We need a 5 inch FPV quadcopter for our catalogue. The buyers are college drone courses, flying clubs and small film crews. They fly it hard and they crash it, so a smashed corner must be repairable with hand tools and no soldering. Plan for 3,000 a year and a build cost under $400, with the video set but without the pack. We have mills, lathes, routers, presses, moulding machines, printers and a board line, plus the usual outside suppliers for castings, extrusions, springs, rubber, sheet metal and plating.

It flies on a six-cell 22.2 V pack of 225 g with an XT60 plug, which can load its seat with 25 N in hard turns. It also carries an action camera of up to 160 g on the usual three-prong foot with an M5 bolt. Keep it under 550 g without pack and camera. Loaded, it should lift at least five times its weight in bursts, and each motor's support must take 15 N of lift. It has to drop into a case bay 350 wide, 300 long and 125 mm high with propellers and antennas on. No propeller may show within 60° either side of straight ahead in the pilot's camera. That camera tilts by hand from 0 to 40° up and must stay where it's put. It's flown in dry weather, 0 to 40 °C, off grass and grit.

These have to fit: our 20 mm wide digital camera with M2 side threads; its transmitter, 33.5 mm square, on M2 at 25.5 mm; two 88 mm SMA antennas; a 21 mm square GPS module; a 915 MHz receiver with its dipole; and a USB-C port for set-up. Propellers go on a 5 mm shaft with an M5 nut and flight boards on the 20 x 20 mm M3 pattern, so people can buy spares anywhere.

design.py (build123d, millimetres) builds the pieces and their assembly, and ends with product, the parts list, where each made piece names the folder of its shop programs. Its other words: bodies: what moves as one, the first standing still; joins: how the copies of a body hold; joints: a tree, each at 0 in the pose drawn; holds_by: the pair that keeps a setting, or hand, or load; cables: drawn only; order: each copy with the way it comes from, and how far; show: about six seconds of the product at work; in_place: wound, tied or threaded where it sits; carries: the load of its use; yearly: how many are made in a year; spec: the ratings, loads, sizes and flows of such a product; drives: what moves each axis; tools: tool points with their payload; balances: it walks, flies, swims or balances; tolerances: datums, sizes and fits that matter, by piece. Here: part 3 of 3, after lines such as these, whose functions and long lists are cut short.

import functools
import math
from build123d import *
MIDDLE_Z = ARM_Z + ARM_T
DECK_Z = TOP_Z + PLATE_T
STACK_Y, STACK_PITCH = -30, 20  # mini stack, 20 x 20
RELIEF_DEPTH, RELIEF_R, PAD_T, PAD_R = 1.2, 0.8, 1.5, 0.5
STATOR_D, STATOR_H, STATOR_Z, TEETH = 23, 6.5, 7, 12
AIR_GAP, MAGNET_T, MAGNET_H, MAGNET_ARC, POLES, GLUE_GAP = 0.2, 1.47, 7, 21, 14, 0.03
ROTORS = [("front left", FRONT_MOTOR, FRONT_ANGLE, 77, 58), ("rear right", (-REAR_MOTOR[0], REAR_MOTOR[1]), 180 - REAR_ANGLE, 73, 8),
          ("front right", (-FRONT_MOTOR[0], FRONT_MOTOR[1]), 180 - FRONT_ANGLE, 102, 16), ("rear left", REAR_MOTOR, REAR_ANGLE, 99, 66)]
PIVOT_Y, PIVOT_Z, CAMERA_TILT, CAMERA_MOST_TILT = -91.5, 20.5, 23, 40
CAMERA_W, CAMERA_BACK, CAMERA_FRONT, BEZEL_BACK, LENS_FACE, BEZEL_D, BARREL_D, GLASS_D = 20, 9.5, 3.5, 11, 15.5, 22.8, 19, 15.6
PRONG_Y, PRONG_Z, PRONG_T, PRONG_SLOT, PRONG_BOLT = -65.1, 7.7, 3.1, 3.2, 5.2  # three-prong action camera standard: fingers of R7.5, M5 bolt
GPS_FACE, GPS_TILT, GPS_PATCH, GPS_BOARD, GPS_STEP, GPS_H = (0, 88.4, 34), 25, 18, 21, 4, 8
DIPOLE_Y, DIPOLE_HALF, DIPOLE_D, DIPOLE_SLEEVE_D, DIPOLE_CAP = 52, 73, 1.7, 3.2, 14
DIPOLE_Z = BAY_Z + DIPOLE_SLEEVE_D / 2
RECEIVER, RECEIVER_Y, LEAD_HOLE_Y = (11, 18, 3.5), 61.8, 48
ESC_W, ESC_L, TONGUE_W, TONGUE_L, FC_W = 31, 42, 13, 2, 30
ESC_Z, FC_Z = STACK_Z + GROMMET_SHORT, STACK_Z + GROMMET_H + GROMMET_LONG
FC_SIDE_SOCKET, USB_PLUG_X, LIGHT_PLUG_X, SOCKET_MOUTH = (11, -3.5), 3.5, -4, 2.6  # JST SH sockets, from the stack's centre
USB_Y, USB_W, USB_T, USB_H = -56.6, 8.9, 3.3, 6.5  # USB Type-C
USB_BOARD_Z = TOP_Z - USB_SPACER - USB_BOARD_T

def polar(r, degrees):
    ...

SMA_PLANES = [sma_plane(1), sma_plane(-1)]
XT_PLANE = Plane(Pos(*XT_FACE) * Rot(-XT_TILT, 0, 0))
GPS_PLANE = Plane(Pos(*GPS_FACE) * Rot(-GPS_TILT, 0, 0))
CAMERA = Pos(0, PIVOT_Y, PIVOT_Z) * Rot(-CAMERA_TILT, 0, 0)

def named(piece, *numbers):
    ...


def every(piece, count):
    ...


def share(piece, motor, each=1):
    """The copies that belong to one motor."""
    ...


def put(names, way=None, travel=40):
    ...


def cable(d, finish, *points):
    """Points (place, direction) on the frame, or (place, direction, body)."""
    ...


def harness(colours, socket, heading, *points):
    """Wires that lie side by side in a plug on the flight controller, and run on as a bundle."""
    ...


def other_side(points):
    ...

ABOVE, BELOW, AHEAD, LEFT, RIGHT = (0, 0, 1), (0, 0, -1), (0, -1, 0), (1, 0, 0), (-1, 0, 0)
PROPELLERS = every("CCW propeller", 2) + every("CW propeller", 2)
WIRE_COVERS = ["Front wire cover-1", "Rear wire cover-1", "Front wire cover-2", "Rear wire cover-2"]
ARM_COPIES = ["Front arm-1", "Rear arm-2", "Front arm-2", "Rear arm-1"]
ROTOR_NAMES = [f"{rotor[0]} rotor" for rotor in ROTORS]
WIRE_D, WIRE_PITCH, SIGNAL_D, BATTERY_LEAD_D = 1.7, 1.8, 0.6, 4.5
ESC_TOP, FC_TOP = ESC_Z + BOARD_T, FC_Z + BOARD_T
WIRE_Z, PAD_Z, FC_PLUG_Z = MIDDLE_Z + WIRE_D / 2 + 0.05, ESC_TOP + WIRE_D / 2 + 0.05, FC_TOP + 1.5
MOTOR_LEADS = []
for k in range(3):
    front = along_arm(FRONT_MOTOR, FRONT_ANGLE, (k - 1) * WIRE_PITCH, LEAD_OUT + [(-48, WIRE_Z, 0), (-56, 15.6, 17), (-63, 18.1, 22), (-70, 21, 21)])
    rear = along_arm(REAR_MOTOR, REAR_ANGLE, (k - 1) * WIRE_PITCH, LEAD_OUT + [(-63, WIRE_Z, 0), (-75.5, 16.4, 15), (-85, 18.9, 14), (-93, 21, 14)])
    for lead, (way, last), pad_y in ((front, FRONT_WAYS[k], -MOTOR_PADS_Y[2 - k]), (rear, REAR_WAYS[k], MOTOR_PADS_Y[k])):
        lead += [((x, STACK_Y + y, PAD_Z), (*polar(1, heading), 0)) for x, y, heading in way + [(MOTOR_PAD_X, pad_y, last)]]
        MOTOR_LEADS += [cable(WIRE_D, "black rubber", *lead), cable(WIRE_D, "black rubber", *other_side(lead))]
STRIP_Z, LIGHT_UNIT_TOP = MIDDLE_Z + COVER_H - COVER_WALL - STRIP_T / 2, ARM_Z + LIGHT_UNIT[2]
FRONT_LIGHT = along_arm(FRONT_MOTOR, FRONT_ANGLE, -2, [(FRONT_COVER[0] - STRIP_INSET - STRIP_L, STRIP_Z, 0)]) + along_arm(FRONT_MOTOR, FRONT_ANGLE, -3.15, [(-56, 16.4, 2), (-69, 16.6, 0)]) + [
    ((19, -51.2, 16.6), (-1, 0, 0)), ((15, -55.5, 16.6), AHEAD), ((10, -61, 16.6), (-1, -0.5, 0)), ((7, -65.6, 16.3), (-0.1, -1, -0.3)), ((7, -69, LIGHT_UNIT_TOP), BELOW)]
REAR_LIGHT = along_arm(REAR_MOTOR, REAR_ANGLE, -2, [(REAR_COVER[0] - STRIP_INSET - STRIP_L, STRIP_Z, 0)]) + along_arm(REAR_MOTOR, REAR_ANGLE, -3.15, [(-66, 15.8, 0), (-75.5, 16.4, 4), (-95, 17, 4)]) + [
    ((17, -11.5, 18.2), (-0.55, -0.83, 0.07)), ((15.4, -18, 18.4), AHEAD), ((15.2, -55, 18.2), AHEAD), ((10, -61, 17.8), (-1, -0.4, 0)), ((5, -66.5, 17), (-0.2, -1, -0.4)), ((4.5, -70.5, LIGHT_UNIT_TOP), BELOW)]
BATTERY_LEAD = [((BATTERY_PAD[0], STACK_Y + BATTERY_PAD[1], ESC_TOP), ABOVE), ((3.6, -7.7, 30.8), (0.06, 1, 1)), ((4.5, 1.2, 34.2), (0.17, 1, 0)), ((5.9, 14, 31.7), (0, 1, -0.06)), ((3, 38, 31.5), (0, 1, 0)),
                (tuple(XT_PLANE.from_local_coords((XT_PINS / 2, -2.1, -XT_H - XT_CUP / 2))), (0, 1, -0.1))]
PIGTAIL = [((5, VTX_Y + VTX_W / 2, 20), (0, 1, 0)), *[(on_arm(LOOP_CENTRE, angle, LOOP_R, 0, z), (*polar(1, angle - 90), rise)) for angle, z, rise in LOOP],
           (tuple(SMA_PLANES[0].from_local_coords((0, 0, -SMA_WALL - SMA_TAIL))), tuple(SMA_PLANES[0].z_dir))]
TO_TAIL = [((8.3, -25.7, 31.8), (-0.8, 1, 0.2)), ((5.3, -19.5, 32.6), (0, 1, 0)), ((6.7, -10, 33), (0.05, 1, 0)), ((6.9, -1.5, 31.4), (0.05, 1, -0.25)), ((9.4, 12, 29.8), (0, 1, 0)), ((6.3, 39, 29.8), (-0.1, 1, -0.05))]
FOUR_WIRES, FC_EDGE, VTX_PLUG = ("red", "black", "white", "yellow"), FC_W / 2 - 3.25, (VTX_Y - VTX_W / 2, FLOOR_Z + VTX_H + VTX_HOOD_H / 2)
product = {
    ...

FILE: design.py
    "joints": [
        *[{"name": name, "type": "hinge", "on": "frame", "moves": name, "at": [*rotor[1], MIDDLE_Z + STATOR_Z], "axis": [0, 0, 1]} for name, rotor in zip(ROTOR_NAMES, ROTORS)],
        {"name": "camera tilt", "type": "hinge", "on": "frame", "moves": "camera", "at": [0, PIVOT_Y, PIVOT_Z], "axis": [-1, 0, 0], "range": [-CAMERA_TILT, CAMERA_MOST_TILT - CAMERA_TILT],
         "holds_by": ["Camera damper-1", "Camera-1"]},  # both dampers grip, drawn on by the camera's screws; 0 to 40 degrees is the range of use, with no stop
    ],
    "drives": [{"joint": name, "by": [f"Stator-{m + 1}", f"Flux ring-{m + 1}"], "rated": 0.1, "peak": 0.22, "speed": 180000, "brake": False} for m, name in enumerate(ROTOR_NAMES)],
    "tools": [{"on": "Action camera mount-1", "at": [0, PRONG_Y, DECK_Z + PRONG_Z], "payload_kg": 0.16}, {"on": "Battery pad-1", "at": [0, 0, DECK_Z + PAD_T], "payload_kg": 0.225}],
    "carries": [{"on": ["Battery pad-1"], "newtons": 25}],  # the pack at 11 g; its two straps pass under the deck

    # Supply: a six-cell pack that is sold apart, 22.2 V (25.2 V full), on the XT60 plug; two 12 AWG silicone leads to the speed controller, with the capacitor and a 26 V clamp across its rail.
    #   At the motors' rated 20 A the bridges conduct 60 to 70% of the time, and the pack gives 55 A at most; plug and copper bear 60 A for good.
    #   Shunts of 0.125 milliohm in all tell the flight controller the pack's current. It counts the charge, and holds the throttle to 60 A, or to 176 A for two seconds:
    #   that warms the leads by 15 K and the speed controller by 20 K. Such a craft has no fuse; the converters limit their own current.
    #   Battery rail, through the eight-wire lead, 0.7 A: the flight controller's two step-down converters.
    #   12 V 0.9 A: video transmitter (six-wire lead), which feeds the camera (coaxial lead) and both antennas (pigtails).
    #   5 V 0.95 A: light controller (three wires, 0.51 A), which feeds the four light strips (a three-core lead and a plug each), and the 4.5 V rail.
    #   4.5 V 0.44 A, through a diode from 5 V or from USB: GPS module and receiver (four wires each), and 3.3 V 0.3 A for processor, gyro, barometer and log memory.
    #   On the speed controller, 9 V for the gate drivers and 3.3 V for its four processors and the current amplifier.
    # Each motor: three 20 AWG leads from one bridge of six transistors (40 V, 1.8 milliohm: 2.2 W hot at 20 A); its angle is read from the back-EMF, and the bridge brakes it.
    # Stop: the pilot disarms through the receiver, loss of signal does the same, and pulling the plug isolates the craft.
    # Air comes in at the nose and the scoops, passes the stack and the transmitter's fins, and leaves by the gills and the tail. No lead rises above z 34 where the straps pass.
    "cables": [
        *MOTOR_LEADS,
        cable(BATTERY_LEAD_D, "red rubber", *other_side(BATTERY_LEAD)),
        cable(BATTERY_LEAD_D, "black rubber", *BATTERY_LEAD),
        *[cable(0.9, "black rubber", *way) for way in (FRONT_LIGHT, other_side(FRONT_LIGHT), REAR_LIGHT, other_side(REAR_LIGHT))],
        *[cable(1.2, "black rubber", *way) for way in (PIGTAIL, other_side(PIGTAIL))],
        # eight-wire flat lead between the two controllers
        cable(0.6, "white rubber", ((0, STACK_Y - ESC_L / 2, ESC_TOP + 1.5), (0, -1, -0.2)), ((0, -54, 25.2), ABOVE), ((0, -51, 27.5), (0, 1, 0)), ((0, STACK_Y - FC_W / 2, FC_Z - 1.5), (0, 1, -0.1))),
        # USB extension, with a loop that lets the deck stand 50 mm off while it is plugged in
        cable(1.4, "black rubber", ((1.5, USB_Y - 3.8, USB_BOARD_Z - 1.5), (0, 1, 0)), ((1, -56, 28.4), BELOW), ((0, -60.5, 24), AHEAD), ((-1.7, -69, 23.5), AHEAD), ((2.8, -73.5, 23.5), LEFT), ((7.2, -69, 24), (0, 1, 0.1)),
              ((5.6, -57, 28), (-0.2, 1, 0.45)), ((USB_PLUG_X, STACK_Y - FC_EDGE - SOCKET_MOUTH, FC_PLUG_Z), (0, 1, 0))),
        # video transmitter
        cable(1.8, "yellow rubber", ((0, STACK_Y + FC_EDGE + SOCKET_MOUTH, FC_PLUG_Z), (0, 1, 0)), ((0, -5, 30.2), (0, 1, -0.05)), ((1.6, *VTX_PLUG), (0, 1, 0))),
        # camera
        cable(1.8, "black rubber", (tuple((CAMERA * Pos(0, CAMERA_BACK, 0)).position), (0, *polar(1, -CAMERA_TILT)), "camera"), ((-3.5, -72, 18.8), (-0.45, 1, 0.55)), ((-6.4, -56, 29), (0, 1, 0.65)),
              ((-6.2, -42, 33.6), (0.05, 1, 0)), ((-5, -32, 32.3), (0, 1, -0.08)), ((-5.5, -20, 30.7), (-0.1, 1, 0)), ((-6.6, -10, 30.5), (0, 1, -0.1)), ((-3.6, 0, 29.6), (0.45, 1, 0)), ((-1.6, *VTX_PLUG), (0, 1, 0))),
        # GPS module
        *harness(FOUR_WIRES, FC_SIDE_SOCKET, 1, *TO_TAIL, ((3, 52, 25.4), (-0.3, 1, -0.1)), ((0.9, 65, 26.5), (0, 1, 0.3)), (tuple(GPS_PLANE.from_local_coords((0.9, -GPS_BOARD / 2, 0.9 - GPS_H))), (0, 1, 0.3))),
        # receiver
        *harness(FOUR_WIRES, (-FC_SIDE_SOCKET[0], FC_SIDE_SOCKET[1]), 1, *other_side(TO_TAIL), ((-3.5, 46.5, 24.5), (0.3, 0.45, -1)), ((-1.8, LEAD_HOLE_Y, 16), BELOW), ((-1.8, RECEIVER_Y - RECEIVER[1] / 2, MIDDLE_Z - 2), (0, 1, 0))),
        cable(1.1, "black rubber", ((3, RECEIVER_Y + 4, MIDDLE_Z - RECEIVER[2] - 0.5), (0, -1, -0.3)), ((0, DIPOLE_Y + DIPOLE_SLEEVE_D / 2, DIPOLE_Z), AHEAD)),
        # light controller
        *harness(FOUR_WIRES[:3], (LIGHT_PLUG_X, -FC_EDGE), -1, ((-4, -54, 27), (0, -1, -0.8)), ((-2.5, -64, 19), (0.2, -1, -0.8)), ((-1.5, -68.5, LIGHT_UNIT_TOP), (0, -0.2, -1))),
    ],
    # Each rotor is spun and balanced with putty once its magnets are bonded; it slides into its bearings, and lifts off when its screw is out.
    # On the bench the battery leads are soldered to the plug, passed through the tail block and soldered into the speed controller from below; the capacitor follows.
    # The two go on together, once the pigtails are in the transmitter. The motors' leads are soldered from above before the flight controller goes on, and every other lead has a plug.
    "order": [
        put("Middle plate-1"), put(every("Press nut", 8), ABOVE), put(every("Stack bolt", 4), BELOW), put(every("Stack nut", 4), ABOVE),
        put("Centre key-1", BELOW), *[put(arm_copy, BELOW) for arm_copy in ARM_COPIES], put("Bottom plate-1", BELOW), put(every("Arm screw", 8), BELOW),
        put("Video transmitter-1", ABOVE), put(every("Transmitter screw", 4), BELOW), put("Receiver bay-1", BELOW), put(every("Bay spacer", 2), BELOW),
        put(every("Post", 6), ABOVE), put(every("Post screw", 4), BELOW), put(every("Bay screw", 2), BELOW),
        *[step for m, name in enumerate(ROTOR_NAMES) for step in (
            {"group": f"stator {m + 1}", "steps": [put(share("Motor base", m)),
                                                   put(named("Bearing outer ring", 2 * m + 1) + named("Bearing inner ring", 2 * m + 1), BELOW, 15),
                                                   put(named("Bearing outer ring", 2 * m + 2) + named("Bearing inner ring", 2 * m + 2), ABOVE, 15),
                                                   put(share("Stator", m) + share("Winding", m), ABOVE, 20)]},
            put(f"@stator {m + 1}", ABOVE), put(share("Motor screw", m, 2), BELOW),
            {"group": f"cover {m + 1}", "steps": [put(WIRE_COVERS[m]), put(share("Light strip", m), BELOW, 10)]}, put(f"@cover {m + 1}", ABOVE),
            {"group": f"bell {m + 1}", "steps": [put(share("Shaft", m)), put(share("Bell", m), ABOVE, 25), put(share("Flux ring", m), BELOW, 25), put(share("Magnet", m, POLES), BELOW, 20)]},
            put(f"@bell {m + 1}", ABOVE), put(share("Shaft shim", m), BELOW), put(share("Shaft O-ring", m), BELOW), put(share("Shaft screw", m), BELOW),
            put(share("Arm guard", m), BELOW), put(share("Guard sleeve", m, 2), BELOW), put(share("Guard screw", m, 2), BELOW))],
        {"group": "tail", "steps": [put("Tail block-1"), *[step for k, plane in enumerate(SMA_PLANES, 1) for step in (put(f"Antenna jack-{k}", tuple(-plane.z_dir), 35), put(f"Jack nut-{k}", tuple(plane.z_dir), 15))],
                                    put(every("XT60 nut", 2), tuple(-XT_PLANE.z_dir), 30), put(["XT60 plug-1", *every("XT60 pin", 2)], tuple(XT_PLANE.z_dir), 25), put(every("XT60 screw", 2), tuple(XT_PLANE.z_dir), 15),
                                    put("GPS module-1", tuple(GPS_PLANE.z_dir), 15)]},
        {"group": "speed controller", "steps": [put("Speed controller-1"), put("Capacitor-1", ABOVE, 20), put(every("Grommet", 4), BELOW, 15)]},
        put(["@tail", "@speed controller"], ABOVE), put(every("Tail screw", 2), BELOW), {"put": ["Silicone bead-1"], "in_place": "poured"},
        {"group": "flight controller", "steps": [put("Flight controller-1"), put(named("Grommet", 5, 6, 7, 8), ABOVE, 15)]}, put("@flight controller", ABOVE), put(every("Stack lock nut", 4), ABOVE),
        put("Light controller-1", ABOVE),
        {"group": "left cheek", "steps": [put("Left cheek-1"), put("Camera damper-1", RIGHT, 15)]}, put("@left cheek", ABOVE),
        {"group": "right cheek", "steps": [put("Right cheek-1"), put("Camera damper-2", LEFT, 15)]}, put("@right cheek", ABOVE),
        put(every("Cheek screw", 4), BELOW), put("Finned bridge-1", ABOVE), put("Bridge screw-1", LEFT, 15), put("Bridge screw-2", RIGHT, 15),
        put("Receiver-1", BELOW), put("Dipole-1", BELOW), put("Bay cover-1", BELOW),
        put("Left panel-1", ABOVE), put("Right panel-1", ABOVE), put("Scoop screw-1", LEFT, 15), put("Scoop screw-2", RIGHT, 15),
        put(["Camera-1", "Camera lens-1"], AHEAD), *[put(f"{piece}-{k}", way, 20) for k, way in ((1, LEFT), (2, RIGHT)) for piece in ("Camera washer", "Wave washer", "Camera screw")],
        {"group": "USB extension", "steps": [put("USB board-1"), put("USB socket-1", ABOVE, 10)]},
        {"group": "deck", "steps": [put("Top plate-1"), put(every("USB screw", 2), ABOVE, 15), put(every("USB spacer", 2), BELOW, 15), put("@USB extension", BELOW, 15), put(every("USB nut", 2), BELOW, 15)]},
        put("@deck", ABOVE), put(every("Deck screw", 4), ABOVE), put("Battery pad-1", ABOVE),
        {"group": "mount", "steps": [put("Action camera mount-1"), put("Mount nut-1", RIGHT, 15)]}, put("@mount", ABOVE), put(every("Mount sleeve", 4), ABOVE), put(every("Mount screw", 4), ABOVE),
        *[put([f"Video antenna-{k}", f"Antenna coupling-{k}"], tuple(plane.z_dir), 20) for k, plane in enumerate(SMA_PLANES, 1)],
        put(PROPELLERS, ABOVE), put(every("Propeller nut", 4), ABOVE),
    ],
    "show": [
        {"move": {"camera tilt": -CAMERA_TILT}, "seconds": 0.8},
        {"move": {"camera tilt": CAMERA_MOST_TILT - CAMERA_TILT}, "seconds": 1},
        {"move": {name: turns * 360 for name, turns in zip(ROTOR_NAMES, (2, 2, -2, -2))}, "seconds": 1.2},
        {"move": {name: turns * 360 for name, turns in zip(ROTOR_NAMES, (14, 14, -14, -14))}, "seconds": 3, "steady": True},
    ],
    "spec": {
        "grams": 490, "volts": 22.2,
        "loads": [{"on": f"Motor base-{m + 1}", "newtons": 15, "way": [0, 0, 1]} for m in range(2)],  # full thrust, on a front and a rear arm; the other two are their mirror images
    },
}
